We sell robotics kits to schools and hobby clubs, and teachers now ask for one that can move sideways as well as forwards. We need a design for a small omni wheel robot chassis kit, to which the buyer adds a battery, controller and wiring.

1. It drives in any direction and turns on the spot, on smooth, flat, dry indoor floors.
2. Beginners program it. Forwards, sideways and turning must each need only equal speeds on the motors that run, with no trigonometry.
3. It carries 0.3 kg of battery, boards and sensors, spread over its top.
4. With that load it reaches at least 0.3 m/s in any direction.
5. It runs from a 6 V supply and draws no more than 7.2 W with every motor stalled.
6. It fits within 240 x 240 mm on the floor and 75 mm in height, and weighs no more than 500 g without the buyer's equipment.
7. Nothing except the wheels comes closer to the floor than 15 mm.
8. Buyers fit boards that we don't know in advance, often with bare solder joints underneath. A board must be held by at least two M3 screws, at any hole spacing up to 80 mm, or by cable ties, without drilling. The motor leads need a way up to the boards.
9. Our supply ends at the motor terminals. The buyer solders on the leads.
10. It goes together with hand tools. A worn wheel must come off without dismantling the frame.
11. We expect to sell 2,000 kits a year.

# The design

**Three wheels or four**

An omni wheel pushes along its rim and gives way along its axle, so the motors must lie radially. Three wheels at 120° would always all touch the floor and would save a motor. But to go sideways, one of them must run twice as fast as the other two, and the brief wants equal speeds. Four wheels at 90° need only equal speeds: toward a wheel, one opposite pair drives while the other pair gives way on its rollers, and toward a side without a wheel all four drive. I take four, though a stiff frame can then rock if the floor, or the frame itself, isn't flat.

I take 390 g as the nominal mass, but adding up the pieces gives 423 g, so I calculate with that. With payload the weight is 0.723 x 9.81 = 7.1 N. That is 1.8 N a wheel when shared evenly, and 3.6 N when the frame rocks and one pair carries everything. The second figure is my load case.

**Motor and wheel size**

The common plastic hobby gearmotor weighs about 30 g. Four would add 80 g over four 10 g micro metal gearmotors and bring the kit to about 500 g, which leaves no margin under the limit. I choose the N20 type: 12 x 10 mm in section, 6 V, 97:1 spur gearing, 140 rpm free and 0.3 A stalled. Four stalled motors draw 4 x 6 x 0.3 = 7.2 W.

The motors lie on the lower deck, so the wheel sets the ground clearance. With a 60 mm wheel the axle is 30 mm up, the deck's top 25 mm and its underside 22 mm. The lowest points are the tips of the bracket screws: 25 + 2.5 - 10 = 17.5 mm. A 50 mm wheel would leave 12.5 mm and fail.

The free rim speed is π x 0.06 x 140 / 60 = 0.44 m/s. I estimate 0.02 N m of lasting torque and 0.06 N m at stall, still to be measured. In the rocked case, at a rolling resistance of 3%, each driving wheel needs 7.1 x 0.03 / 2 x 30 = 3 N mm, plus about 10 N mm for friction in the gearbox bearings. That is 13 of 60 N mm, so the speed falls by about a fifth, to 0.34 m/s.

**A wheel with no gaps**

Five rollers in a single row would leave gaps where the wheel sinks onto its arms, which stand only 1 mm inside the tread. So each wheel has two rows of five, turned 36° from each other. The barrels follow the 60 mm circle, and at the handover the wheel drops only about 0.01 mm. The price is that the contact jumps 13.5 mm sideways ten times a turn.

A soft tread running directly on its steel pin would drag. At a friction of 0.8 and an even load, it takes 1.8 x 0.8 x 1 / 5.65 = 0.25 N to turn a roller at its thin end, over a third of the 0.67 N that a motor can keep up at the rim. So each TPE tread is moulded over an acetal core. At a friction of 0.25 the drag falls to 0.08 N. The core's noses stand 0.3 mm out of the tread and take the end thrust, so the rubber never rubs on the arms.

Each row is a five-armed plate and a cover in ABS, which close on the 2 mm pins. Five M2 bolts hold them. M2 x 8 is the right length: its tip stands 5.2 mm past the joint, through the nut, which ends at 3.8 mm. An M2 x 10 would reach 7.2 mm and run into the other row's treads at 6.5 mm. Two of the same plate stand back to back in the middle of the wheel.

With 80,000 rollers and 16,000 plates a year, moulds are the natural choice for the wheel. They ask for draft, even walls of about 1.8 mm and no undercuts.

**Hanging the wheel on the gearbox**

The wheel overhangs on the 3 mm D shaft, the weakest part of the load path. The outer row touches the floor 31.5 mm beyond the front bush, and the two bearings are 4.4 mm apart. The middle plate therefore bears 3.6 x 31.5 / 4.4 = 26 N and the bush 29 N. On the 2 mm journal, 0.8 mm long, that is 26 / 1.6 = 16 MPa. A separate axle bearing outboard would remove this load, but it adds a housing and a coupling at each wheel. The overhang stays open: before release I need the maker's load limit for these bearings and a wear test. If either rules it out, the outboard bearing must come. The 0.04 mm of bearing play over 5.6 mm also lets the shaft cock by 0.4°.

An M2 set screw holds the hub on the shaft's flat, and runs in a steel nut trapped in the ABS. Tightened 0.03 N m past the drag of its nylon patch, it presses with 0.03 / (0.2 x 0.002) = 75 N. It sits 5.8 mm outside the deck's edge, where a key can reach it, so a wheel comes off by loosening one screw.

A saddle of acetal clamps each motor to the deck. Its seat is 0.2 mm lower than the motor, so two M3 screws spring it down. A small key between the gearbox plates stops the motor from sliding out. At 8,000 a year it is moulded too.

**Room for unknown boards**

With a single deck, boards would have to sit between the motors, where opposite tags are 87 mm apart. A board with holes 80 mm apart fills that and leaves no room for the battery. So a second deck stands on four 35 mm brass standoffs. Its top is 3 mm above the wheels, and a board may overhang them.

Both decks are 3 mm acrylic octagons, 140 mm across. Aluminium would be stiffer, but would short bare solder joints. Laser cutting suits 2,000 of each and makes slots as easily as holes. The upper deck has sixteen slots 3.5 mm wide. The longest lets two M3 screws stand anywhere up to 94 mm apart. A pattern of four screws fits only where its rows match the slots; other boards take two screws or ties.

The eight motor leads run inward over the lower deck and up through a 16.5 mm hole in the middle. Machine screws have a nylon patch, since liquid thread lock cracks acrylic and ABS.

**Assembly**

1. Press the nuts into the bare plates and hubs, where crush ribs keep them. Screw each hub to its cover.
2. Join two plates, lay in five pinned rollers and close with the outer cover. Turn the wheel over and do the same with the hub's side.
3. Lay the motors on the lower deck and bolt the brackets over them.
4. Fit the standoffs, then the upper deck.
5. Push on the wheels, tighten the set screws, and check on a flat plate that all four touch.

**Check against the brief**

1. Any direction, turning on the spot: the layout allows both, but steady grip isn't shown. There is no suspension, so on an uneven floor or with an untrue frame a driving pair can lose its grip. The tolerances of wheels, motors and deck must be summed against the frame's give.
2. Equal speeds: met, with one pair or all four at one speed; to turn, all four run the same way round.
3. Payload 0.3 kg: the decks bear it, with 3.6 x 102 / (141 x 3² / 6) = 1.7 MPa of bending in the lower and 2.9 x 143 / 4 / (75 x 3² / 6) = 0.9 MPa in the upper; even tripled at a hole, that is far below acrylic's 70 MPa. The gearbox bearings are open: their load limit is to be obtained and their wear tested.
4. Speed: 0.34 m/s calculated against 0.3; to be tested, since the motor's torque is an estimate.
5. Supply: 6 V is met. 7.2 W is exactly the limit, so it isn't shown until the motor's maker guarantees 0.3 A as the highest stall current.
6. Size: met, 217.5 mm over the rollers both ways against 240, and 65.4 mm over the screw heads against 75. Mass: 423 g calculated against 500, to be weighed.
7. Floor clearance: met, 17.5 mm against 15.
8. Boards: met with two screws, up to 94 mm apart against 80, or ties; bare joints need spacers to clear the deck screws' steel heads, 2.4 mm high. Leads: met.
9. Supply boundary: met, at eight tags.
10. Hand tools and wheel change: met, a 0.9 mm key frees a wheel outside the deck's edge.
11. 2,000 a year: met by laser cutting and moulds, with one hole drilled in each hub; the rest is bought.

The bracket covers the gears but doesn't seal them, which a dry indoor floor allows. There is no brake and no encoder, so the robot can't measure how far it has gone.

design.py (build123d, millimetres) builds the pieces and their assembly, and ends with product, the parts list, where each made piece names the folder of its shop programs. Its other words: bodies: what moves as one, the first standing still; joins: how the copies of a body hold; joints: a tree, each at 0 in the pose drawn; couples: gears, screws, belts and cables; rolls: how it runs on the floor; cables: drawn only; order: each copy with the way it comes from, and how far; show: about six seconds of the product at work; along: threaded on before the wire is fixed; carries: the load of its use; yearly: how many are made in a year; spec: the ratings, loads, sizes and flows of such a product; drives: what moves each axis; tools: tool points with their payload.

FILE: design.py
"""Four-wheel omni mini robot chassis: two acrylic decks, four micro gearmotors and four double-row omni wheels."""
from math import cos, degrees, hypot, prod, radians, sin, sqrt, tan

from build123d import *


# Layout
WHEELS = 4
WHEEL_D = 60
AXLE_Z = WHEEL_D / 2
TRACK_R = 95  # chassis centre to the middle of a wheel
MOTOR_R = 70.5  # chassis centre to the front of a gearbox
WHEEL_TURN = (54, 23, 177, 29)  # how far each wheel stands turned on its axle

# Decks; x and y of a deck point to the flats without a wheel
DECK_TURN = 45
DECK_W = 140
DECK_FLAT = 60  # length of a flat without a wheel
DECK_T = 3
DECK_CORNER_R = 1
CORNER_HOLE = (29.5, 65)
M3_CLEAR = 3.4
CABLE_HOLE_D = 16.5
EDGE_HOLE_D = 6.5
EDGE_HOLE_R = 63.5
SLOT_W = 3.5
SLOT_PITCH = 9.7
CROSS_SLOTS, CROSS_SLOT_L, CROSS_SLOT_FIRST = 5, 52, 17
SIDE_SLOTS, SIDE_SLOT_L, SIDE_SLOT_FIRST = 3, 97.5, 34  # each is two pitches shorter than the last
FIXING_SLOT_L = 8
FIXING_SLOT_APART = (47, 90)

# Standoff: M3 female-female, brass hexagon
STANDOFF_L = 35
STANDOFF_AF = 4.7
STANDOFF_THREAD_L = 8

# Gearmotor: N20 face, 12 x 10 with a 3 mm D shaft and two M1.6 holes
MOTOR_W, MOTOR_H = 12, 10
GEARBOX_L, CAN_L, CAP_L, MOTOR_L = 9, 13.4, 1.2, 27
SHAFT_D, SHAFT_FLAT, SHAFT_L = 3, 2.5, 11
BUSH_D, BUSH_H = 4, 0.6
FACE_HOLE_D, FACE_HOLES_APART = 1.6, 9
FRONT_PLATE_T, MID_PLATE_T, REAR_PLATE_T = 1, 0.8, 0.8  # three brass plates on two posts
MID_PLATE_AT = 4.2  # behind the front
JOURNAL_D = 2  # the output shaft runs in the front bush and, on this journal, in the middle plate
POST_D, POST_AT = 2, (4.7, -3.7)
TAG_W, TAG_T, TAGS_APART = 1.5, 0.3, 9
CAP_LUG_W, CAP_LUG_L = 2, 1.2  # four lugs of the cap lie in notches of the can
MODULE, STAGES = 0.2, ((7, 26), (8, 25), (8, 25), (9, 24))  # teeth of pinion and gear, from the rotor out
GEAR_T, OUTPUT_GEAR_T, GEAR_GAP = 0.9, 1.5, 0.1
GEAR_STEP, FIRST_GEAR_AT = GEAR_T + GEAR_GAP, GEARBOX_L - REAR_PLATE_T - GEAR_GAP
GEAR_PIN_D, GEAR_PIN_ANGLE, PINION_HOLE_D = 0.7, 25, 2.4
GEAR_CENTRES = MODULE * sum(STAGES[0]) / 2
GEAR_RATIO = prod(gear / pinion for pinion, gear in STAGES)
ROTOR_D, ROTOR_L, SPINDLE_D, COMMUTATOR_D = 7.6, 8, 1, 2.4
CAN_WALL, AIR_GAP, UNIT_PLAY = 0.5, 0.2, 0.04
MOTOR_RPM, MOTOR_VOLTS, STALL_AMPS = 140, 6, 0.3
RATED_TORQUE, STALL_TORQUE = 0.02, 0.06

LOWER_DECK_Z = AXLE_Z - MOTOR_H / 2 - DECK_T
UPPER_DECK_Z = LOWER_DECK_Z + DECK_T + STANDOFF_L

# Mouldings
DRAFT = 1
WALL = 1.8
RIB_T, RIB_H = 1, 2.8
ROOT_R = 0.4

# Motor bracket
BRACKET_L, BRACKET_W, ROOF_T = 18, 16, 2
BRACKET_END_DRAFT = 3
BRACKET_EDGE_R = 0.8
SEAT_PLAY, SEAT_DRAFT = 0.15, 0.5  # the seat for an N20 gearmotor
PINCH = 0.2  # the feet stand this far off the deck until the screws draw them down and spring the roof over the motor
SEAT_H = MOTOR_H - PINCH
BRACKET_H = SEAT_H + ROOF_T
EAR_R, EAR_T, EARS_APART, EAR_BACK = 3.5, 2.5, 22.5, 14
KEY_W, KEY_H, KEY_PLAY = 3, 0.8, 0.1  # one key in the middle of the roof drops between the gearbox plates, clear of the gears either way up

# Rollers: a soft tread moulded over an acetal core, which alone touches the pin and the arms
ARMS = 5
ARM_STEP = 360 / ARMS
ROLLER_D, ROLLER_L, ROLLER_EDGE_R = 14, 17.8, 0.5
PIN_R = (WHEEL_D - ROLLER_D) / 2
PIN_D, PIN_L = 2, 24
SEAM_W, SEAM_DEPTH = 0.6, 0.05  # keeps the flash of the parting below the tread
ROLLER_BORE, BORE_DRAFT = PIN_D + 0.15, 0.5  # at its middle, where the mould's two pins meet
NOSE_D, NOSE_L = 4, 0.3  # each end of the core stands this far out of the tread and takes the wheel's thrust
CORE_D, CORE_SHOULDER_D, CORE_BODY_L = 8, 6, 15  # a double cone, which locks the tread both ways
CORE_L = ROLLER_L + 2 * NOSE_L

# Five-armed plates and covers; two of them close on the pins of one row
HALF_T = 6.75  # a quarter of the wheel's 27
RIM_R, RIM_T, RIM_EDGE_R = 29, 2.6, 1
SHOULDER_R, SHOULDER_BLEND_R = 19.5, 8
WINDOW_W, WINDOW_FLOOR_R, WINDOW_CORNER, WINDOW_EDGE_R = 18.8, 15.2, 16.8, 0.5
WINDOW_WALL, NECK_R, NECK_W, ROOM_R = 1.7, 18.5, 1.8, 20.5  # coring
ROOM_H = HALF_T - WALL
PIN_SEAT_D, PIN_SEAT_L = PIN_D + 0.15, PIN_L + 0.4
BOLT_R, BOLT_SEAT_Z, NUT_SEAT_Z = 24.5, 2.8, 2.2
M2_CLEAR, HEAD_POCKET_D = 2.4, 4.4
NUT_POCKET_AF, NUT_LEAD_IN = 4.1, 15  # an ISO 4032 M2 nut can't turn in it; above the nut the pocket opens out at this angle
NUT_GRIP_AF = 3.7  # between the crush ribs that keep the nut, 3.82 to 4 across its flats, in its pocket any way up
CRUSH_RIB_R, CRUSH_RAMP, CRUSH_RAMP_ANGLE = 0.4, 0.5, 20
DIMPLE_D, DIMPLE_DEPTH = 5, 1.2
SPIGOT_D, SPIGOT_BORE, SPIGOT_L, SPIGOT_PLAY = 7, 4.4, 1.5, 0.3  # centres a cover on its plate
SOCKET_D = 10
LEAD_IN = 0.3
BOSS_D, BOSS_GAP, PILOT_D, TAPPING_CLEAR = 4.6, 0.3, 1.75, 2.6  # for 2.2 mm pointed screws
JOIN_R, JOIN_ANGLE = 9.3, 50
PEG_D, PEG_L, PEG_PLAY = 2.6, 1.6, 0.2  # set the two rows half a roller apart

# Hub
HUB_D, HUB_L = 9.5, 8
FLANGE_D, FLANGE_T = 22, 2.8
RING_D, RING_H, RING_PLAY = 25, 1.5, 0.4
HUB_SCREWS, HUB_SCREW_R, HUB_SCREW_ANGLE = 3, 7.6, 30  # two of the three
HUB_SCREW_SEAT_D, HUB_SCREW_SEAT_Z = 4.6, 1.6
HUB_PILOT_L, HUB_PILOT_PLAY = 1, 0.25
BORE_PLAY = 0.15  # on the N20's 3 mm D shaft
SET_SCREW_Z = 5  # from the flange's seat
NUT_WALL_Y = 2.8  # the set screw's nut lies in a slot over the flat, and bears on a wall this far from the axle
HUB_FLOOR = TRACK_R - 2 * HALF_T - MOTOR_R - SHAFT_L  # the shaft's end stops on the floor of the bore

# Fasteners: thread, length, head diameter, head height; thread, width across flats, height
# A nylon patch locks each machine screw, since liquid thread lock cracks acrylic and ABS
FRAME_SCREW = (3, 10, 5.6, 2.4)  # ISO 7045, drawn up 0.1 N m past the patch's drag, which the acrylic bears
COVER_BOLT = (2, 8, 4, 1.6)  # ISO 7045
POINTED_SCREW = (2.2, 8, 4.2, 1.8)  # thread-forming, pan head
FRAME_NUT = (3, 5.5, 2.4)  # ISO 4032, under the lower deck
WHEEL_NUT = (2, 4, 1.6)  # ISO 4032, for the cover bolts and the set screw
SET_SCREW_D, SET_SCREW_L, SET_SCREW_KEY = 2, 4, 0.9  # ISO 4026, drawn up 0.03 N m past the patch's drag: 75 N on the flat
M3_PITCH = 0.5

UP = (Align.CENTER, Align.CENTER, Align.MIN)
DOWN = (Align.CENTER, Align.CENTER, Align.MAX)


def polar(radius, angle):
    return radius * cos(radians(angle)), radius * sin(radians(angle))


def quarters(x, y):
    """A point and its three copies, a quarter turn apart."""
    return [(x, y), (-y, x), (-x, -y), (y, -x)]


CORNER_HOLES = quarters(*CORNER_HOLE) + quarters(-CORNER_HOLE[0], CORNER_HOLE[1])
STANDOFF_SPOTS = quarters(*CORNER_HOLE)
EAR_SPOTS = [(-EAR_BACK, side * EARS_APART / 2) for side in (-1, 1)]
JOIN_HOLES = [polar(JOIN_R, JOIN_ANGLE), polar(-JOIN_R, JOIN_ANGLE)]
JOIN_PILOTS = [(-x, y) for x, y in JOIN_HOLES]
HUB_SCREW_ANGLES = [HUB_SCREW_ANGLE + k * 360 / HUB_SCREWS for k in range(HUB_SCREWS)]
HUB_SCREW_SPOTS = [polar(HUB_SCREW_R, angle) for angle in HUB_SCREW_ANGLES]


# ---------------------------------------------------------------- frame

def deck_outline():
    with BuildSketch() as outline:
        Rectangle(DECK_W, DECK_W)
        chamfer(outline.vertices(), (DECK_W - DECK_FLAT) / 2)
        fillet(outline.vertices(), DECK_CORNER_R)
        with Locations(*CORNER_HOLES):
            Circle(M3_CLEAR / 2, mode=Mode.SUBTRACT)
    return outline.sketch


def make_upper_deck():
    with BuildPart() as deck:
        extrude(deck_outline(), amount=DECK_T)
        with BuildSketch():
            Circle(CABLE_HOLE_D / 2)
            with PolarLocations(EDGE_HOLE_R, 4):
                Circle(EDGE_HOLE_D / 2)
            for k in range(CROSS_SLOTS):
                with PolarLocations(CROSS_SLOT_FIRST + k * SLOT_PITCH, 2, start_angle=90):
                    SlotOverall(CROSS_SLOT_L, SLOT_W, rotation=90)
            for k in range(SIDE_SLOTS):
                with PolarLocations(SIDE_SLOT_FIRST + k * SLOT_PITCH, 2):
                    SlotOverall(SIDE_SLOT_L - 2 * k * SLOT_PITCH, SLOT_W, rotation=90)
        extrude(amount=DECK_T, mode=Mode.SUBTRACT)
    return deck.part


def make_lower_deck():
    with BuildPart() as deck:
        extrude(deck_outline(), amount=DECK_T)
        with BuildSketch():
            with PolarLocations(MOTOR_R, WHEELS, start_angle=-DECK_TURN), Locations(*EAR_SPOTS):
                Circle(M3_CLEAR / 2)
            with GridLocations(*FIXING_SLOT_APART, 2, 2):
                SlotOverall(FIXING_SLOT_L, SLOT_W, rotation=90)
        extrude(amount=DECK_T, mode=Mode.SUBTRACT)
    return deck.part


def motor_seat():
    """The channel through the bracket, open at both ends and underneath."""
    with BuildPart() as seat:
        with BuildSketch(Plane.YZ):
            Trapezoid(MOTOR_W + SEAT_PLAY + 2 * SEAT_H * tan(radians(SEAT_DRAFT)), SEAT_H, 90 - SEAT_DRAFT, align=(Align.CENTER, Align.MIN))
        extrude(amount=-BRACKET_L)
        fillet(seat.edges().filter_by(Axis.X).group_by(Axis.Z)[-1], ROOT_R)
    return seat.part


def bracket_saddle():
    with BuildPart() as saddle:
        with BuildSketch(Plane.YZ):
            Trapezoid(BRACKET_W, BRACKET_H, 90 - DRAFT, align=(Align.CENTER, Align.MIN))
        extrude(amount=-BRACKET_L)
        with BuildSketch(Plane.XZ):
            Trapezoid(BRACKET_L, BRACKET_H, 90 - BRACKET_END_DRAFT, align=(Align.MAX, Align.MIN))
        extrude(amount=BRACKET_W, both=True, mode=Mode.INTERSECT)
        fillet(saddle.edges().filter_by_position(Axis.Z, 1, BRACKET_H), BRACKET_EDGE_R)
    return saddle.part


def make_motor_bracket():
    """Origin: level with the feet, under the middle of the gearbox's front; the shaft points to +x."""
    saddle, seat = bracket_saddle(), motor_seat()
    with BuildPart() as bracket:
        add(saddle)
        with BuildSketch():
            with Locations((-EAR_BACK, 0)):
                SlotCenterToCenter(EARS_APART, 2 * EAR_R, rotation=90)
        extrude(amount=EAR_T, taper=DRAFT)
        fillet(bracket.edges().filter_by(Axis.X).filter_by_position(Axis.Z, EAR_T - 0.1, EAR_T + 0.1), ROOT_R)
        add(seat, mode=Mode.SUBTRACT)
        with BuildSketch(Plane.XY.offset(SEAT_H)):
            with Locations((-(FRONT_PLATE_T + MID_PLATE_AT) / 2, 0)):
                Rectangle(MID_PLATE_AT - FRONT_PLATE_T - 2 * KEY_PLAY, KEY_W)
        extrude(amount=-KEY_H, taper=5 * DRAFT)
        with Locations(*EAR_SPOTS):
            Cylinder(M3_CLEAR / 2, EAR_T, align=UP, mode=Mode.SUBTRACT)
    return bracket.part


def make_standoff():
    with BuildPart() as standoff:
        Cylinder(0.59 * STANDOFF_AF, STANDOFF_L, align=UP)
        chamfer(standoff.edges().filter_by(GeomType.CIRCLE), 0.08 * STANDOFF_AF)
        with BuildSketch():
            RegularPolygon(STANDOFF_AF / 2, 6, major_radius=False)
        extrude(amount=STANDOFF_L, mode=Mode.INTERSECT)
        with Locations((0, 0, 0), (0, 0, STANDOFF_L - STANDOFF_THREAD_L)):
            Cylinder(FRAME_SCREW[0] / 2, STANDOFF_THREAD_L, align=UP, mode=Mode.SUBTRACT)
    return standoff.part


# ---------------------------------------------------------------- wheel

def roller_windows():
    """Five windows with straight ends, and floors that follow the barrels."""
    half = WINDOW_W / 2
    with BuildSketch() as window:
        with BuildLine():
            ThreePointArc((WINDOW_CORNER, half), (WINDOW_FLOOR_R, 0), (WINDOW_CORNER, -half))
            Polyline((WINDOW_CORNER, -half), (WHEEL_D, -half), (WHEEL_D, half), (WINDOW_CORNER, half))
        make_face()
    with BuildSketch() as windows:
        with PolarLocations(0, ARMS, start_angle=ARM_STEP / 2):
            add(window.sketch)
    return windows.sketch


def star_room():
    """The coring of a plate or cover, which leaves even walls and runs into the neck of each arm."""
    root, tip = Vector(NECK_R, NECK_W / 2), Vector(ROOM_R, NECK_W / 2)
    next_root, next_tip = (Vector(point.X, -point.Y).rotate(Axis.Z, ARM_STEP) for point in (root, tip))
    with BuildLine() as sector:
        Polyline((ROOM_R, -NECK_W / 2), tip, root)
        ThreePointArc(root, polar(WINDOW_FLOOR_R - WINDOW_WALL, ARM_STEP / 2), next_root)
        Line(next_root, next_tip)
    with BuildPart() as room:
        with BuildSketch():
            make_face([edge.rotate(Axis.Z, k * ARM_STEP) for k in range(ARMS) for edge in sector.edges()])
        extrude(amount=ROOM_H, dir=(0, 0, 1))
        fillet(room.edges().filter_by(Axis.Z), NECK_W / 3)
        draft(room.faces().sort_by(Axis.Z)[1:-1], Plane.XY, DRAFT)
    return room.part


def pin_seats():
    with BuildPart() as seats:
        with PolarLocations(PIN_R, ARMS, start_angle=ARM_STEP / 2):
            Cylinder(PIN_SEAT_D / 2, PIN_SEAT_L, rotation=(90, 0, 0))
    return seats.part


def star():
    """What plates and covers share. The face that closes on the pins lies on z = 0, and an arm points to +x."""
    windows, room, seats = roller_windows(), star_room(), pin_seats()
    with BuildPart() as arms:
        with BuildSketch():
            Circle(RIM_R + 1)
            add(windows, mode=Mode.SUBTRACT)
        extrude(amount=HALF_T + 1)
        draft(arms.faces().sort_by(Axis.Z)[1:-1], Plane.XY, DRAFT)
    with BuildPart() as half:
        with BuildSketch(Plane.XZ) as profile:
            Polygon((0, 0), (RIM_R, 0), (RIM_R - RIM_T * tan(radians(3 * DRAFT)), RIM_T), (SHOULDER_R, HALF_T), (0, HALF_T), align=None)
            fillet(profile.vertices().sort_by_distance((SHOULDER_R, HALF_T))[0], SHOULDER_BLEND_R)
            fillet(profile.vertices().sort_by_distance((RIM_R, RIM_T))[0], RIM_EDGE_R)
        revolve(axis=Axis.Z)
        add(arms.part, mode=Mode.INTERSECT)
        fillet(half.edges().filter_by(lambda e: e.center().Z > ROOM_H and hypot(e.center().X, e.center().Y) < NECK_R - WINDOW_EDGE_R), WINDOW_EDGE_R)
        add(room, mode=Mode.SUBTRACT)
        add(seats, mode=Mode.SUBTRACT)
        with PolarLocations(BOLT_R, ARMS):
            Cylinder(M2_CLEAR / 2, HALF_T, align=UP, mode=Mode.SUBTRACT)
    return half.part


def ribs(angles, reach):
    """Ribs that run out from the middle, under the face."""
    with BuildPart() as webs:
        for angle in angles:
            with BuildSketch(Plane.XY.offset(ROOM_H).rotated((0, 0, angle))):
                Rectangle(reach, RIB_T + 2 * RIB_H * tan(radians(DRAFT)), align=(Align.MIN, Align.CENTER))
            extrude(amount=-RIB_H, taper=DRAFT)
    return webs.part


def boss(diameter, end=BOSS_GAP):
    """A boss that hangs from the face down to z = end, where it has that diameter."""
    high = ROOM_H - end
    with BuildPart() as post:
        with Locations((0, 0, end)):
            Cone(diameter / 2, diameter / 2 + high * tan(radians(DRAFT)), high, align=UP)
    return post.part


def roots(part):
    """The edges where walls, ribs and bosses meet the back of the face."""
    return part.faces().filter_by(Plane.XY).filter_by_position(Axis.Z, ROOM_H - 0.1, ROOM_H + 0.1).edges()


def crush_ribs(count, length, start_angle=0):
    """Vee ribs that stand on z = 0 about a nut's flats, each with a ramp at its top."""
    with BuildPart() as vees:
        with BuildSketch(Plane.XY.offset(length - CRUSH_RAMP)) as sections:
            with PolarLocations(NUT_GRIP_AF / 2 + CRUSH_RIB_R, count, start_angle):
                RegularPolygon(CRUSH_RIB_R, 4)
        extrude(amount=CRUSH_RAMP - length)
        extrude(sections.sketch, amount=CRUSH_RAMP, taper=CRUSH_RAMP_ANGLE)
    return vees.part


def nut_pocket():
    """A cover nut's pocket, its floor on z = 0."""
    high, depth = WHEEL_NUT[2], HALF_T - NUT_SEAT_Z
    waist = NUT_POCKET_AF / 2 + high * tan(radians(DRAFT))
    vees = crush_ribs(3, high, 60)
    with BuildPart() as pocket:
        with BuildSketch(Plane.XY.offset(high)):
            RegularPolygon(waist, 6, major_radius=False, rotation=30)
        extrude(amount=-high, taper=DRAFT)
        with BuildSketch(Plane.XY.offset(depth)):
            RegularPolygon(waist + (depth - high) * tan(radians(NUT_LEAD_IN)), 6, major_radius=False, rotation=30)
        extrude(amount=high - depth, taper=NUT_LEAD_IN)
        add(vees, mode=Mode.SUBTRACT)
    return pocket.part


def make_inner_plate():
    """Two of these stand back to back: the peg and the screw holes of one meet the socket and the bosses of the other."""
    half, webs = star(), ribs((-JOIN_ANGLE, 180 - JOIN_ANGLE), JOIN_R)
    socket, screw_boss, pocket = boss(SOCKET_D), boss(BOSS_D), nut_pocket()
    bore = (SPIGOT_D + SPIGOT_PLAY) / 2
    with BuildPart() as plate:
        add([half, webs, socket])
        with Locations(*JOIN_PILOTS):
            add(screw_boss)
        fillet(roots(plate), ROOT_R)
        with Locations((JOIN_R, 0, HALF_T)):
            Cylinder(PEG_D / 2, PEG_L, align=UP)
        chamfer(plate.edges().group_by(Axis.Z)[-1], LEAD_IN)
        with BuildSketch(Plane.XZ):
            Polygon((0, 0), (bore + LEAD_IN + BOSS_GAP, 0), (bore, BOSS_GAP + LEAD_IN), (bore - HALF_T * tan(radians(DRAFT)), HALF_T), (0, HALF_T), align=None)
        revolve(axis=Axis.Z, mode=Mode.SUBTRACT)
        with Locations(*JOIN_PILOTS):
            Cylinder(PILOT_D / 2, HALF_T, align=UP, mode=Mode.SUBTRACT)
        with Locations(*JOIN_HOLES):
            Cylinder(TAPPING_CLEAR / 2, HALF_T, align=UP, mode=Mode.SUBTRACT)
        with Locations((-JOIN_R, 0)):
            Cylinder((PEG_D + PEG_PLAY) / 2, HALF_T, align=UP, mode=Mode.SUBTRACT)
        with PolarLocations(BOLT_R, ARMS), Locations((0, 0, NUT_SEAT_Z)):
            add(pocket, mode=Mode.SUBTRACT)
    return plate.part


def cover(*inside):
    half, spigot = star(), boss(SPIGOT_D, -SPIGOT_L)
    with BuildPart() as lid:
        add([half, spigot, *inside])
        fillet(roots(lid), ROOT_R)
        chamfer(lid.edges().group_by(Axis.Z)[0], LEAD_IN)
        with BuildSketch(Plane.XY.offset(-SPIGOT_L)):
            Circle(SPIGOT_BORE / 2)
        extrude(amount=SPIGOT_L + ROOM_H - DIMPLE_DEPTH, taper=DRAFT, mode=Mode.SUBTRACT)
        with BuildSketch(Plane.XY.offset(HALF_T)):
            Circle(DIMPLE_D / 2)
        extrude(amount=-DIMPLE_DEPTH, taper=DRAFT, mode=Mode.SUBTRACT)
        for level in (ROOM_H - DIMPLE_DEPTH, HALF_T - DIMPLE_DEPTH):
            fillet(lid.faces().filter_by(Plane.XY).sort_by_distance((0, 0, level))[0].edges(), ROOT_R)
        with PolarLocations(BOLT_R, ARMS), Locations((0, 0, BOLT_SEAT_Z)):
            Cone(HEAD_POCKET_D / 2, HEAD_POCKET_D / 2 + HALF_T * tan(radians(DRAFT)), HALF_T, align=UP, mode=Mode.SUBTRACT)
    return lid.part


def make_outer_cover():
    return cover(ribs([(k + 0.5) * ARM_STEP for k in range(ARMS)], WINDOW_FLOOR_R - WINDOW_WALL / 2))


def make_hub_cover():
    """The cover on the motor's side: a ring surrounds the hub's flange, and three bosses take its screws."""
    lid = cover(ribs(HUB_SCREW_ANGLES, HUB_SCREW_R), *[Pos(*spot) * boss(BOSS_D) for spot in HUB_SCREW_SPOTS])
    inside, lean = (FLANGE_D + RING_PLAY) / 2, RING_H * tan(radians(3 * DRAFT))
    with BuildPart() as hub_cover:
        add(lid)
        with BuildSketch(Plane.XZ) as ring:
            Polygon((inside, HALF_T), (RING_D / 2, HALF_T), (RING_D / 2 - lean, HALF_T + RING_H), (inside + lean, HALF_T + RING_H), align=None)
            fillet(ring.vertices().group_by(Axis.Y)[-1], LEAD_IN)
        revolve(axis=Axis.Z)
        with Locations(*HUB_SCREW_SPOTS):
            Cylinder(PILOT_D / 2, HALF_T, align=UP, mode=Mode.SUBTRACT)
    return hub_cover.part


def shaft_section(play=0):
    """The N20's D shaft, its flat toward +y."""
    with BuildSketch() as section:
        Circle((SHAFT_D + play) / 2)
        with Locations((0, SHAFT_FLAT - SHAFT_D / 2 + play / 2)):
            Rectangle(2 * SHAFT_D, SHAFT_D, align=(Align.CENTER, Align.MIN), mode=Mode.SUBTRACT)
    return section.sketch


def moulded_hub():
    """The flange seats on z = 0, and the boss points to the motor. The nut's slot opens beside the bore; its vee floor sets the nut under the screw's hole."""
    pilot, lean, bore = (DIMPLE_D - HUB_PILOT_PLAY) / 2, tan(radians(DRAFT)), shaft_section(BORE_PLAY)
    flat, side, corner = SHAFT_FLAT - (SHAFT_D - BORE_PLAY) / 2, NUT_POCKET_AF / 2, WHEEL_NUT[1] / sqrt(3)
    vee_tip, vee_top = SET_SCREW_Z - corner, SET_SCREW_Z - corner + side * tan(radians(30))
    vees = crush_ribs(2, 1.5 * corner + CRUSH_RAMP)  # their ramps start above the nut's flats
    with BuildPart() as hub:
        with BuildSketch(Plane.XZ) as profile:
            Polygon((0, -HUB_PILOT_L), (pilot - LEAD_IN, -HUB_PILOT_L), (pilot, LEAD_IN - HUB_PILOT_L), (pilot, 0), (FLANGE_D / 2 - FLANGE_T * lean, 0),
                    (FLANGE_D / 2, FLANGE_T), (HUB_D / 2, FLANGE_T), (HUB_D / 2 - (HUB_L - FLANGE_T) * lean, HUB_L), (0, HUB_L), align=None)
            fillet(profile.vertices().filter_by(lambda v: pilot < v.X < FLANGE_D / 2 - lean), ROOT_R)
        revolve(axis=Axis.Z)
        extrude(Pos(0, 0, HUB_FLOOR) * bore, amount=HUB_L, mode=Mode.SUBTRACT)
        with BuildSketch(Plane.XZ.offset(-NUT_WALL_Y)):
            Polygon((0, vee_tip), (side, vee_top), (side, HUB_L), (-side, HUB_L), (-side, vee_top), align=None)
        extrude(amount=NUT_WALL_Y - flat, mode=Mode.SUBTRACT)
        chamfer(hub.faces().sort_by(Axis.Z)[-1].inner_wires()[0].edges(), LEAD_IN)
        with Locations((0, NUT_WALL_Y - WHEEL_NUT[2] / 2, vee_tip)):
            add(vees)
        with Locations(*HUB_SCREW_SPOTS):
            Cylinder(TAPPING_CLEAR / 2, FLANGE_T, align=UP, mode=Mode.SUBTRACT)
            with Locations((0, 0, HUB_SCREW_SEAT_Z)):
                Cylinder(HUB_SCREW_SEAT_D / 2, FLANGE_T, align=UP, mode=Mode.SUBTRACT)
    return hub.part


def make_motor_hub():
    """The set screw's hole is drilled into the nut's slot."""
    blank = moulded_hub()
    with BuildPart() as hub:
        add(blank)
        with Locations((0, NUT_WALL_Y, SET_SCREW_Z)):
            Cylinder(M2_CLEAR / 2, HUB_D / 2, rotation=(-90, 0, 0), align=UP, mode=Mode.SUBTRACT)
    return hub.part


def core_blank():
    """The roller's core without its bore."""
    nose, body = CORE_L / 2, CORE_BODY_L / 2
    end = [(CORE_SHOULDER_D / 2, body), (NOSE_D / 2 + (nose - body) * tan(radians(3 * DRAFT)), body), (NOSE_D / 2, nose), (0, nose)]
    with BuildPart() as blank:
        with BuildSketch(Plane.XZ) as profile:
            Polygon(*[(r, -z) for r, z in end[::-1]], (CORE_D / 2, 0), *end, align=None)
            fillet(profile.vertices().filter_by(lambda v: body / 2 < abs(v.Y) < ROLLER_L / 2), ROOT_R)
            chamfer(profile.vertices().filter_by(lambda v: v.X > 0 and abs(v.Y) > ROLLER_L / 2), NOSE_L / 2)
        revolve(axis=Axis.Z)
    return blank.part


def make_roller_core():
    blank = core_blank()
    with BuildPart() as core:
        add(blank)
        with Locations(Rot(0, 0, 0), Rot(180, 0, 0)):
            Cone(ROLLER_BORE / 2, ROLLER_BORE / 2 + CORE_L * tan(radians(BORE_DRAFT)), CORE_L, align=UP, mode=Mode.SUBTRACT)
        chamfer([core.faces().sort_by(Axis.Z)[end].inner_wires()[0].edge() for end in (0, -1)], LEAD_IN)
    return core.part


def make_roller():
    """The tread: a barrel whose outline is an arc of the wheel's circle."""
    half, core = ROLLER_L / 2, core_blank()
    end_r = sqrt((WHEEL_D / 2) ** 2 - half ** 2) - PIN_R
    with BuildPart() as roller:
        with BuildSketch(Plane.XZ) as profile:
            with BuildLine():
                ThreePointArc((end_r, -half), (ROLLER_D / 2, 0), (end_r, half))
                Polyline((end_r, half), (0, half), (0, -half), (end_r, -half))
            make_face()
            fillet(profile.vertices().group_by(Axis.X)[-1], ROLLER_EDGE_R)
            Polygon((ROLLER_D / 2 - SEAM_DEPTH, 0), (ROLLER_D / 2 + SEAM_DEPTH, -SEAM_W), (ROLLER_D / 2 + SEAM_DEPTH, SEAM_W), align=None, mode=Mode.SUBTRACT)
        revolve(axis=Axis.Z)
        add(core, mode=Mode.SUBTRACT)
    return roller.part


def make_roller_pin():
    with BuildPart() as pin:
        Cylinder(PIN_D / 2, PIN_L, align=UP)
        chamfer(pin.edges().filter_by(GeomType.CIRCLE), PIN_D / 10)
    return pin.part


# ---------------------------------------------------------------- gearmotor (bought); its front lies on z = 0, the shaft points to +z

GEAR_AXES = [polar(GEAR_CENTRES, GEAR_PIN_ANGLE), (0, 0), polar(-GEAR_CENTRES, GEAR_PIN_ANGLE)]
MID_PLATE_BACK = MID_PLATE_AT + MID_PLATE_T
CAN_END = -GEARBOX_L - CAN_L
ROTOR_Z = -GEARBOX_L - (CAN_L + ROTOR_L) / 2 + 1
PINION_END = GEAR_T - FIRST_GEAR_AT


def spur(teeth):
    """A spur gear's outline, one tooth on +x."""
    pitch_r = MODULE * teeth / 2
    flank = [(pitch_r - 1.25 * MODULE, 0.3 if teeth > 12 else 0.24), (pitch_r, 0.21), (pitch_r + MODULE, 0.07)]  # straight flanks
    tooth = [(r, -part) for r, part in flank] + flank[::-1]
    with BuildSketch() as outline:
        Polygon(*[polar(r, (k + part) * 360 / teeth) for k in range(teeth) for r, part in tooth], align=None)
    return outline.sketch


def can_section(inset=0):
    with BuildSketch() as section:
        Circle(MOTOR_W / 2 - inset)
        Rectangle(MOTOR_W + 1, MOTOR_H - 2 * inset, mode=Mode.INTERSECT)
    return section.sketch


def make_motor_gearbox():
    with BuildPart() as frame:
        for behind, thick in ((0, FRONT_PLATE_T), (MID_PLATE_AT, MID_PLATE_T), (GEARBOX_L - REAR_PLATE_T, REAR_PLATE_T)):
            with BuildSketch(Plane.XY.offset(-behind)):
                RectangleRounded(MOTOR_W, MOTOR_H, POST_D / 2)
            extrude(amount=-thick)
        with Locations(POST_AT, (-POST_AT[0], -POST_AT[1])):
            Cylinder(POST_D / 2, GEARBOX_L, align=DOWN)
        with Locations((*GEAR_AXES[2], -MID_PLATE_AT), (0, 0, REAR_PLATE_T - GEARBOX_L)):  # the last pinion and the rotor's pass through
            Cylinder(PINION_HOLE_D / 2, max(MID_PLATE_T, REAR_PLATE_T), align=DOWN, mode=Mode.SUBTRACT)
        with Locations(GEAR_AXES[0], GEAR_AXES[2]):
            Cylinder(GEAR_PIN_D / 2, GEARBOX_L, align=DOWN)
        Cylinder(BUSH_D / 2, BUSH_H, align=UP)
        Cylinder((SHAFT_D + UNIT_PLAY) / 2, 2 * FRONT_PLATE_T, mode=Mode.SUBTRACT)
        with Locations((0, 0, -MID_PLATE_AT)):
            Cylinder((JOURNAL_D + UNIT_PLAY) / 2, MID_PLATE_T, align=DOWN, mode=Mode.SUBTRACT)
        with GridLocations(FACE_HOLES_APART, 0, 2, 1):
            Cylinder(FACE_HOLE_D / 2, FRONT_PLATE_T, align=DOWN, mode=Mode.SUBTRACT)
    return frame.part


def compound_gear(stage, plate_back):
    """The gear of that stage with the pinion of the next, which ends at the back of a plate."""
    gear, pinion = spur(STAGES[stage][1]), spur(STAGES[stage + 1][0])
    length = FIRST_GEAR_AT - stage * GEAR_STEP - plate_back - GEAR_GAP
    with BuildPart() as compound:
        extrude(gear, amount=GEAR_T)
        extrude(pinion, amount=length)
        Cylinder((GEAR_PIN_D + UNIT_PLAY) / 2, length, align=UP, mode=Mode.SUBTRACT)
    return compound.part


def make_motor_first_gear():
    return compound_gear(0, MID_PLATE_BACK)


def make_motor_second_gear():
    return compound_gear(1, MID_PLATE_BACK)


def make_motor_third_gear():
    return compound_gear(2, FRONT_PLATE_T)


def make_motor_shaft():
    """It runs in the front and middle plates; its gear and its shoulder take the thrust between them."""
    shoulder, gear = GEAR_GAP - MID_PLATE_AT, spur(STAGES[-1][1])
    with BuildPart() as shaft:
        with Locations((0, 0, shoulder)):
            Cylinder(SHAFT_D / 2, SHAFT_L - shoulder, align=UP)
        chamfer(shaft.edges().group_by(Axis.Z)[-1], 0.2)
        with Locations((0, SHAFT_FLAT - SHAFT_D / 2, 2 * BUSH_H)):
            Box(SHAFT_D, SHAFT_D, SHAFT_L, align=(Align.CENTER, Align.MIN, Align.MIN), mode=Mode.SUBTRACT)
        with Locations((0, 0, shoulder)):
            Cylinder(JOURNAL_D / 2, shoulder + MID_PLATE_BACK, align=DOWN)
            Cylinder(GEAR_PIN_D / 2, shoulder - PINION_END - GEAR_GAP, align=DOWN)  # the second gear idles on it
        extrude(Pos(0, 0, -FRONT_PLATE_T - GEAR_GAP) * gear, amount=-OUTPUT_GEAR_T)
    return shaft.part


def cap_lugs():
    """Where the can's rim is notched for the cap."""
    outside, inside = can_section(), can_section(CAN_WALL)
    with BuildPart() as lugs:
        with BuildSketch(Plane.XY.offset(CAN_END)):
            Rectangle(2 * MOTOR_W, CAP_LUG_W)
            Rectangle(CAP_LUG_W, 2 * MOTOR_H)
            add(outside, mode=Mode.INTERSECT)
            add(inside, mode=Mode.SUBTRACT)
        extrude(amount=CAP_LUG_L)
    return lugs.part


def make_motor_can():
    """The steel can with its two magnets; its front carries the rotor."""
    outside, inside, notches = can_section(), can_section(CAN_WALL), cap_lugs()
    with BuildPart() as can:
        extrude(Pos(0, 0, CAN_END) * outside, amount=CAN_L)
        extrude(Pos(0, 0, CAN_END) * inside, amount=CAN_L - CAN_WALL, mode=Mode.SUBTRACT)
        add(notches, mode=Mode.SUBTRACT)
        with BuildSketch(Plane.XY.offset(ROTOR_Z)):
            Circle((MOTOR_W - CAN_WALL) / 2)
            Circle(ROTOR_D / 2 + AIR_GAP, mode=Mode.SUBTRACT)
            Rectangle(MOTOR_W, ROTOR_D - 1, mode=Mode.INTERSECT)
        extrude(amount=ROTOR_L)
        with Locations((0, 0, -GEARBOX_L)):
            Cylinder((SPINDLE_D + UNIT_PLAY) / 2, CAN_WALL, align=DOWN, mode=Mode.SUBTRACT)
    return can.part


def make_motor_rotor():
    """Three wound poles, the commutator and the pinion on one spindle."""
    pinion = spur(STAGES[0][0])
    with BuildPart() as rotor:
        with BuildSketch(Plane.XY.offset(ROTOR_Z)):
            Circle(ROTOR_D / 2)
            with PolarLocations(ROTOR_D / 2, 3):
                Rectangle(ROTOR_D / 2, SPINDLE_D, mode=Mode.SUBTRACT)
        extrude(amount=ROTOR_L)
        with Locations((0, 0, CAN_END - CAP_L)):
            Cylinder(SPINDLE_D / 2, PINION_END - CAN_END + CAP_L, align=UP)
        with Locations((0, 0, CAN_END + 0.1)):
            Cylinder(COMMUTATOR_D / 2, CAN_L - CAN_WALL - 0.2, align=UP)
        extrude(Pos(0, 0, PINION_END) * pinion, amount=-GEAR_STEP)
    return rotor.part


def make_motor_cap():
    # The brushes between the tags and the commutator are left out
    section, lugs = can_section(), cap_lugs()
    with BuildPart() as cap:
        extrude(Pos(0, 0, CAN_END) * section, amount=-CAP_L)
        chamfer(cap.edges().group_by(Axis.Z)[0], LEAD_IN)
        add(lugs)
        with Locations((0, 0, CAN_END)):
            Cylinder(BUSH_D / 2 + CAN_WALL, 2 * CAP_L, align=DOWN)
            Cylinder((SPINDLE_D + UNIT_PLAY) / 2, CAP_L + 0.2, align=DOWN, mode=Mode.SUBTRACT)
            with GridLocations(TAGS_APART, 0, 2, 1):
                Box(TAG_T, TAG_W, CAP_L, align=DOWN, mode=Mode.SUBTRACT)
    return cap.part


def make_motor_tag():
    with BuildPart() as tag:
        with BuildSketch(Plane.YZ) as blade:
            Rectangle(TAG_W, MOTOR_L + CAN_END, align=(Align.CENTER, Align.MAX))
            fillet(blade.vertices().group_by(Axis.Y)[0], TAG_W / 3)
            with Locations((0, TAG_W / 2 - MOTOR_L - CAN_END)):
                Circle(TAG_W / 4, mode=Mode.SUBTRACT)
        extrude(amount=TAG_T / 2, both=True)
    return tag.part


# ---------------------------------------------------------------- fasteners

def pan_screw(d, length, head_d, head_h, pointed=False):
    tip_r, tip_l = (0.1 * d, 0.8 * d) if pointed else (0.38 * d, 0.12 * d)
    with BuildPart() as screw:
        with BuildSketch(Plane.XZ):
            with BuildLine():
                Polyline((0.29 * head_d, head_h), (0, head_h), (0, -length), (tip_r, -length), (d / 2, tip_l - length), (d / 2, 0), (head_d / 2, 0), (head_d / 2, 0.45 * head_h))
                TangentArc((head_d / 2, 0.45 * head_h), (0.29 * head_d, head_h), tangent=(0, 1))
            make_face()
        revolve(axis=Axis.Z)
        for plane in (Plane.XZ, Plane.YZ):  # cross recess
            with BuildSketch(plane):
                Polygon((-0.1 * head_d, 0.3 * head_h), (0.1 * head_d, 0.3 * head_h), (0.33 * head_d, 1.2 * head_h), (-0.33 * head_d, 1.2 * head_h), align=None)
            extrude(amount=0.065 * head_d, both=True, mode=Mode.SUBTRACT)
    return screw.part


def hexagon_nut(d, flats, high):
    with BuildPart() as nut:
        Cylinder(0.58 * flats, high, align=UP)
        chamfer(nut.edges().filter_by(GeomType.CIRCLE), 0.075 * flats)
        with BuildSketch():
            RegularPolygon(flats / 2, 6, major_radius=False)
            Circle(d / 2, mode=Mode.SUBTRACT)
        extrude(amount=high, mode=Mode.INTERSECT)
    return nut.part


def make_frame_screw():
    return pan_screw(*FRAME_SCREW)


def make_cover_bolt():
    return pan_screw(*COVER_BOLT)


def make_pointed_screw():
    return pan_screw(*POINTED_SCREW, pointed=True)


def make_frame_nut():
    return hexagon_nut(*FRAME_NUT)


def make_cover_nut():
    return hexagon_nut(*WHEEL_NUT)


def make_hub_nut():
    return hexagon_nut(*WHEEL_NUT)


def make_set_screw():
    with BuildPart() as screw:
        Cylinder(SET_SCREW_D / 2, SET_SCREW_L, align=DOWN)
        chamfer(screw.edges().group_by(Axis.Z)[0], 0.12 * SET_SCREW_D)
        with BuildSketch():
            RegularPolygon(SET_SCREW_KEY / 2, 6, major_radius=False)
        extrude(amount=-SET_SCREW_KEY, mode=Mode.SUBTRACT)
    return screw.part


# ---------------------------------------------------------------- places

def train(turn):
    """Places of the rotor and the three compound gears, in mesh with an output shaft at that turn."""
    centres = [(0, 0, 0), *[(*axis, k * GEAR_STEP - FIRST_GEAR_AT) for k, axis in enumerate(GEAR_AXES)]]
    lines = (GEAR_PIN_ANGLE + 180, GEAR_PIN_ANGLE, GEAR_PIN_ANGLE, GEAR_PIN_ANGLE + 180)  # from each gear to its pinion
    places = []
    for (pinion, gear), centre, line in reversed(list(zip(STAGES, centres, lines))):
        turn = line + 180 + 180 / pinion - (turn - line) * gear / pinion
        places.insert(0, Pos(*centre) * Rot(0, 0, turn))
    return places

FLIP = Rot(180, 0, 0)
DECK = Rot(0, 0, DECK_TURN)
STATIONS = [Rot(0, 0, k * 360 / WHEELS) for k in range(WHEELS)]
BRACKETS = [station * Pos(MOTOR_R, 0, LOWER_DECK_Z + DECK_T + PINCH) for station in STATIONS]
MOTORS = [station * Pos(MOTOR_R, 0, AXLE_Z) * Plane.YZ.location for station in STATIONS]
SHAFTS = [motor * Rot(0, 0, turn) for motor, turn in zip(MOTORS, WHEEL_TURN)]
TRAINS = [[motor * place for place in train(turn)] for motor, turn in zip(MOTORS, WHEEL_TURN)]
OUTER_ROWS = [shaft * Pos(0, 0, TRACK_R - MOTOR_R + HALF_T) for shaft in SHAFTS]
INNER_ROWS = [row * Pos(0, 0, -2 * HALF_T) * Rot(0, 180, 0) for row in OUTER_ROWS]
ROWS = [row for pair in zip(OUTER_ROWS, INNER_ROWS) for row in pair]
HUBS = [row * Pos(0, 0, HALF_T) for row in INNER_ROWS]
BOLTS = [row * Rot(0, 0, k * ARM_STEP) * Pos(BOLT_R, 0, 0) for row in ROWS for k in range(ARMS)]
ROLLERS = [row * Rot(0, 0, (k + 0.5) * ARM_STEP) * Pos(PIN_R, 0, 0) * Rot(90, 0, 0) for row in ROWS for k in range(ARMS)]
CROSS_HOLES = [hub * Pos(0, 0, SET_SCREW_Z) * Rot(-90, 0, 0) for hub in HUBS]

if __name__ == "__main__":
    upper_deck, lower_deck, bracket, standoff = make_upper_deck(), make_lower_deck(), make_motor_bracket(), make_standoff()
    plate, outer_cover, hub_cover, hub = make_inner_plate(), make_outer_cover(), make_hub_cover(), make_motor_hub()
    roller, core, pin = make_roller(), make_roller_core(), make_roller_pin()
    gearbox, shaft, can = make_motor_gearbox(), make_motor_shaft(), make_motor_can()
    first_gear, second_gear, third_gear = make_motor_first_gear(), make_motor_second_gear(), make_motor_third_gear()
    rotor, cap, tag = make_motor_rotor(), make_motor_cap(), make_motor_tag()
    frame_screw, frame_nut, bolt, nut = make_frame_screw(), make_frame_nut(), make_cover_bolt(), make_cover_nut()
    pointed_screw, hub_nut, set_screw = make_pointed_screw(), make_hub_nut(), make_set_screw()
    assembly = Compound(children=[
        DECK * Pos(0, 0, LOWER_DECK_Z) * lower_deck,  # Lower deck-1
        DECK * Pos(0, 0, UPPER_DECK_Z) * upper_deck,  # Upper deck-1
        *[DECK * Pos(*spot, LOWER_DECK_Z + DECK_T) * standoff for spot in STANDOFF_SPOTS],  # Standoff
        *[DECK * Pos(*spot, LOWER_DECK_Z) * FLIP * frame_screw for spot in STANDOFF_SPOTS],  # Deck screw
        *[DECK * Pos(*spot, UPPER_DECK_Z + DECK_T) * frame_screw for spot in STANDOFF_SPOTS],  # Deck screw
        *[place * bracket for place in BRACKETS],  # Motor bracket
        *[place * Pos(*spot, EAR_T) * frame_screw for place in BRACKETS for spot in EAR_SPOTS],  # Bracket screw
        *[place * Pos(*spot, -PINCH - DECK_T) * FLIP * frame_nut for place in BRACKETS for spot in EAR_SPOTS],  # Bracket nut
        *[place * gearbox for place in MOTORS],  # Motor gearbox
        *[place * can for place in MOTORS],  # Motor can
        *[place * cap for place in MOTORS],  # Motor cap
        *[place * Pos(TAGS_APART / 2, 0, CAN_END) * tag for place in MOTORS],  # Motor plus tag
        *[place * Pos(-TAGS_APART / 2, 0, CAN_END) * tag for place in MOTORS],  # Motor minus tag
        *[places[0] * rotor for places in TRAINS],  # Motor rotor
        *[places[1] * first_gear for places in TRAINS],  # Motor first gear
        *[places[2] * second_gear for places in TRAINS],  # Motor second gear
        *[places[3] * third_gear for places in TRAINS],  # Motor third gear
        *[place * shaft for place in SHAFTS],  # Motor shaft
        *[place * hub for place in HUBS],  # Motor hub
        *[place * Pos(0, 0, NUT_WALL_Y) * FLIP * Rot(0, 0, 30) * hub_nut for place in CROSS_HOLES],  # Hub nut
        *[place * Pos(0, 0, SHAFT_FLAT - SHAFT_D / 2 + SET_SCREW_L) * set_screw for place in CROSS_HOLES],  # Set screw
        *[place * Pos(*spot, HUB_SCREW_SEAT_Z) * pointed_screw for place in HUBS for spot in HUB_SCREW_SPOTS],  # Hub screw
        *[row * hub_cover for row in INNER_ROWS],  # Hub cover
        *[row * outer_cover for row in OUTER_ROWS],  # Outer cover
        *[row * FLIP * plate for row in ROWS],  # Inner plate
        *[row * FLIP * Pos(*spot, ROOM_H) * FLIP * pointed_screw for row in OUTER_ROWS for spot in JOIN_HOLES],  # Joining screw
        *[place * roller for place in ROLLERS],  # Roller
        *[place * core for place in ROLLERS],  # Roller core
        *[place * Pos(0, 0, -PIN_L / 2) * pin for place in ROLLERS],  # Roller pin
        *[place * Pos(0, 0, BOLT_SEAT_Z) * bolt for place in BOLTS],  # Cover bolt
        *[place * Pos(0, 0, -NUT_SEAT_Z) * FLIP * Rot(0, 0, 30) * nut for place in BOLTS],  # Cover nut
    ])


# ---------------------------------------------------------------- product

def copies(name, count, group=0):
    """The names of that piece's copies in one of several equal groups."""
    return [f"{name}-{group * count + k + 1}" for k in range(count)]


def at(place):
    return [round(v, 4) for v in place.position]


def way(place, sign=1):
    return [round(sign * v, 6) for v in place.z_axis.direction]


def hinge(name, on, place):
    return {"name": name, "type": "hinge", "on": on, "moves": name, "at": at(place), "axis": way(place)}


def put(names, direction, travel):
    return {"put": names, "from": direction, "travel": travel}


WHEEL_NAMES = ["right wheel", "far wheel", "left wheel", "near wheel"]
GEARMOTOR = f"micro metal gear motor N20, {GEAR_RATIO:.0f}:1 spur gearbox, {MOTOR_VOLTS} V, {MOTOR_RPM} rpm, {STALL_AMPS} A stalled"
TRAIN_PARTS = ["rotor", "first gear", "second gear", "third gear"]
ABOVE, BELOW = [0, 0, 1], [0, 0, -1]
bodies, joins, joints, couples, drives = {"frame": []}, [], [], [], []
wheel_steps, motor_steps, fitting_steps = [], [], []

for w, wheel in enumerate(WHEEL_NAMES):
    n, out, back = w + 1, way(MOTORS[w]), way(MOTORS[w], -1)
    plates = copies("Inner plate", 2, w)
    bodies[wheel] = [f"Motor shaft-{n}", f"Motor hub-{n}", f"Hub nut-{n}", f"Set screw-{n}", f"Hub cover-{n}", f"Outer cover-{n}", *plates,
                     *copies("Hub screw", HUB_SCREWS, w), *copies("Joining screw", 2, w),
                     *[c for name in ("Roller pin", "Cover bolt", "Cover nut") for c in copies(name, 2 * ARMS, w)]]
    joins.append([f"Hub nut-{n}", f"Motor hub-{n}", "press"])  # each nut crushes the ribs of its pocket
    joins += [[nut_copy, plates[side], "press"] for side in (0, 1) for nut_copy in copies("Cover nut", ARMS, 2 * w + side)]
    joints.append(hinge(wheel, "frame", MOTORS[w]))
    drives.append({"joint": wheel, "by": [f"Motor can-{n}", f"Motor rotor-{n}"], "rated": RATED_TORQUE, "peak": STALL_TORQUE, "speed": MOTOR_RPM * 6, "brake": False})

    # The gear train, from the output shaft back to the rotor
    last_joint, last_copy = wheel, f"Motor shaft-{n}"
    for part, place, (pinion_teeth, gear_teeth) in reversed(list(zip(TRAIN_PARTS, TRAINS[w], STAGES))):
        name, copy = f"{wheel} {part}", f"Motor {part}-{n}"
        bodies[name] = [copy]
        joints.append(hinge(name, "frame", place))
        couples.append({"follows": name, "drive": last_joint, "ratio": -gear_teeth / pinion_teeth, "between": [copy, last_copy], "unit": True})
        last_joint, last_copy = name, copy

    for k in range(w * 2 * ARMS, n * 2 * ARMS):
        tread, sleeve = f"Roller-{k + 1}", f"Roller core-{k + 1}"
        bodies[f"roller {k + 1}"] = [tread, sleeve]
        joins.append([tread, sleeve, "overmould"])
        joints.append(hinge(f"roller {k + 1}", wheel, ROLLERS[k]))
        wheel_steps.append({"group": f"pinned roller {k + 1}", "steps": [  # tread and core come from the mould as one
            {"put": [sleeve]}, put([tread], way(ROLLERS[k]), CORE_L + 2), put([f"Roller pin-{k + 1}"], way(ROLLERS[k]), PIN_L + 2)]})

    # The nuts are pressed into the bare plates and the bare hub, and stay there while the wheel is turned over
    wheel_steps += [
        {"group": f"outer row plate {n}", "steps": [{"put": [plates[0]]}, put(copies("Cover nut", ARMS, 2 * w), back, 10)]},
        {"group": f"inner row plate {n}", "steps": [{"put": [plates[1]]}, put(copies("Cover nut", ARMS, 2 * w + 1), out, 10)]},
        {"group": f"hub side {n}", "steps": [
            {"put": [f"Motor hub-{n}"]}, put([f"Hub nut-{n}"], back, 10),
            put([f"Hub cover-{n}"], out, 10), put(copies("Hub screw", HUB_SCREWS, w), back, 15)]},
        {"group": wheel, "steps": [
            {"put": [f"@inner row plate {n}"]}, put([f"@outer row plate {n}"], out, 10), put(copies("Joining screw", 2, w), out, 15),
            *[put([f"@pinned roller {2 * w * ARMS + k + 1}"], out, 20) for k in range(ARMS)],
            put([f"Outer cover-{n}"], out, 15), put(copies("Cover bolt", ARMS, 2 * w), out, 15),
            *[put([f"@pinned roller {(2 * w + 1) * ARMS + k + 1}"], back, 20) for k in range(ARMS)],
            put([f"@hub side {n}"], back, 15), put(copies("Cover bolt", ARMS, 2 * w + 1), back, 15)]}]
    motor_steps += [
        put([f"Motor {part}-{n}" for part in ("gearbox", "can", "cap", "plus tag", "minus tag", "shaft", *TRAIN_PARTS)], ABOVE, 20),
        put([f"Motor bracket-{n}"], ABOVE, 20), put(copies("Bracket screw", 2, w), ABOVE, 20), put(copies("Bracket nut", 2, w), BELOW, 10)]
    fitting_steps += [put([f"@{wheel}"], out, 20), put([f"Set screw-{n}"], way(CROSS_HOLES[w]), 8)]

HEADING = Vector(1, -1, 0).normalized()  # toward a flat without a wheel, so that all four wheels drive
PAYLOAD_KG = 0.3


def run(distance, seconds):
    """A straight run. The share of it along a wheel's axle turns that wheel's rollers."""
    turns = {}
    for k, place in enumerate(ROLLERS):
        axle = MOTORS[k // (2 * ARMS)].z_axis.direction
        outward = (place.position - ROWS[k // ARMS].position).normalized()
        turns[f"roller {k + 1}"] = round(degrees(distance * HEADING.dot(axle) / (ROLLER_D / 2)) * axle.cross(outward).dot(place.z_axis.direction))
    return {"move": {"roll": distance, **turns}, "seconds": seconds}


WHITE, SMOKE = "#e4ebf2 plastic", "#2c2e3a plastic"  # the smoked decks let some light through

product = {
    "name": "Four-wheel omni mini robot chassis kit",
    "yearly": 2000,
    "pieces": {
        "Lower deck": {"folder": "lower_deck", "material": "acrylic", "finish": SMOKE},
        "Upper deck": {"folder": "upper_deck", "material": "acrylic", "finish": SMOKE},
        "Motor bracket": {"folder": "motor_bracket", "material": "acetal (POM)", "finish": "#1c8a30 plastic"},
        "Inner plate": {"folder": "inner_plate", "material": "ABS", "finish": WHITE},
        "Outer cover": {"folder": "outer_cover", "material": "ABS", "finish": WHITE},
        "Hub cover": {"folder": "hub_cover", "material": "ABS", "finish": WHITE},
        "Motor hub": {"folder": "motor_hub", "material": "ABS", "finish": WHITE},
        "Roller": {"folder": "roller", "material": "TPE", "finish": "black rubber"},
        "Roller core": {"folder": "roller_core", "material": "acetal (POM)", "finish": "black plastic"},
        "Roller pin": {"bought": "ISO2338 2x24", "finish": "steel"},
        "Standoff": {"bought": "hexagon standoff M3 x 35, female-female, 4.7 across flats, brass", "material": "brass", "finish": "brass", "grams": 4.8,
                     "threads": [{"male": False, "d": FRAME_SCREW[0], "pitch": M3_PITCH, "from": [0, 0, 0], "to": [0, 0, STANDOFF_THREAD_L]},
                                 {"male": False, "d": FRAME_SCREW[0], "pitch": M3_PITCH, "from": [0, 0, STANDOFF_L], "to": [0, 0, STANDOFF_L - STANDOFF_THREAD_L]}]},
        "Deck screw": {"bought": "ISO7045 M3x10 with nylon patch", "finish": "zinc steel"},
        "Bracket screw": {"bought": "ISO7045 M3x10 with nylon patch", "finish": "zinc steel"},
        "Bracket nut": {"bought": "ISO4032 M3", "finish": "zinc steel"},
        "Cover bolt": {"bought": "ISO7045 M2x8 with nylon patch", "finish": "zinc steel"},
        "Cover nut": {"bought": "ISO4032 M2", "finish": "zinc steel"},
        "Hub screw": {"bought": "TAPPING 2.2x8", "finish": "zinc steel"},
        "Joining screw": {"bought": "TAPPING 2.2x8", "finish": "zinc steel"},
        "Hub nut": {"bought": "ISO4032 M2", "finish": "zinc steel"},
        "Set screw": {"bought": "ISO4026 M2x4 with nylon patch", "finish": "zinc steel"},
        "Motor gearbox": {"bought": GEARMOTOR, "material": "brass", "finish": "brass", "grams": 2.6},
        **{f"Motor {part}": {"bought": GEARMOTOR, "material": "steel", "finish": "steel", "grams": 0.15} for part in TRAIN_PARTS[1:]},
        "Motor shaft": {"bought": GEARMOTOR, "material": "steel", "finish": "steel", "grams": 0.85},
        "Motor can": {"bought": GEARMOTOR, "material": "steel", "finish": "zinc steel", "grams": 3.6},
        "Motor rotor": {"bought": GEARMOTOR, "material": "steel", "finish": "copper", "grams": 2.2},
        "Motor cap": {"bought": GEARMOTOR, "material": "PA6", "finish": "black plastic", "grams": 0.26},
        **{f"Motor {pole} tag": {"bought": GEARMOTOR, "material": "brass", "finish": "brass"} for pole in ("plus", "minus")},
    },
    "bodies": bodies,
    "joins": joins,  # each motor is also clamped between its bracket and the deck, by the bracket's two screws
    "joints": joints,
    "couples": couples,
    "drives": drives,
    "tools": [{"on": "Upper deck-1", "at": [0, 0, UPPER_DECK_Z + DECK_T], "payload_kg": PAYLOAD_KG}],
    # Drive: rotor, four spur stages, D shaft, hub and set screw, hub cover, bolts, plates, pins, rollers; 0.44 m/s at the rim without load.
    # Supply: one 6 V rail, 1.2 A with all four motors stalled. The kit is sold without battery, switch, driver board or leads,
    # so it ends at the eight motor tags: the buyer solders a pair of leads to each motor, and takes them up through the cable
    # hole to four reversing channels of 0.3 A on the upper deck. There is no brake, encoder, sensor, stop button or fan.
    "cables": [],
    "rolls": {"along": list(HEADING), "wheels": [[wheel, *copies("Roller", 2 * ARMS, w)] for w, wheel in enumerate(WHEEL_NAMES)]},
    "order": [*wheel_steps, {"put": ["Lower deck-1"]}, *motor_steps,
              put(copies("Standoff", 4), ABOVE, 10), put(copies("Deck screw", 4), BELOW, 15),
              put(["Upper deck-1"], ABOVE, 20), put(copies("Deck screw", 4, 1), ABOVE, 15), *fitting_steps],
    "show": [run(200, 2), run(-200, 2.5), run(0, 1.5)],
    "carries": [{"on": ["Upper deck-1"], "newtons": 10 * PAYLOAD_KG}],
    "spec": {"size": [220, 220, 65], "grams": 390,
             "volts": MOTOR_VOLTS, "watts": round(WHEELS * MOTOR_VOLTS * STALL_AMPS, 1)},  # the most it draws, with all four motors stalled
}
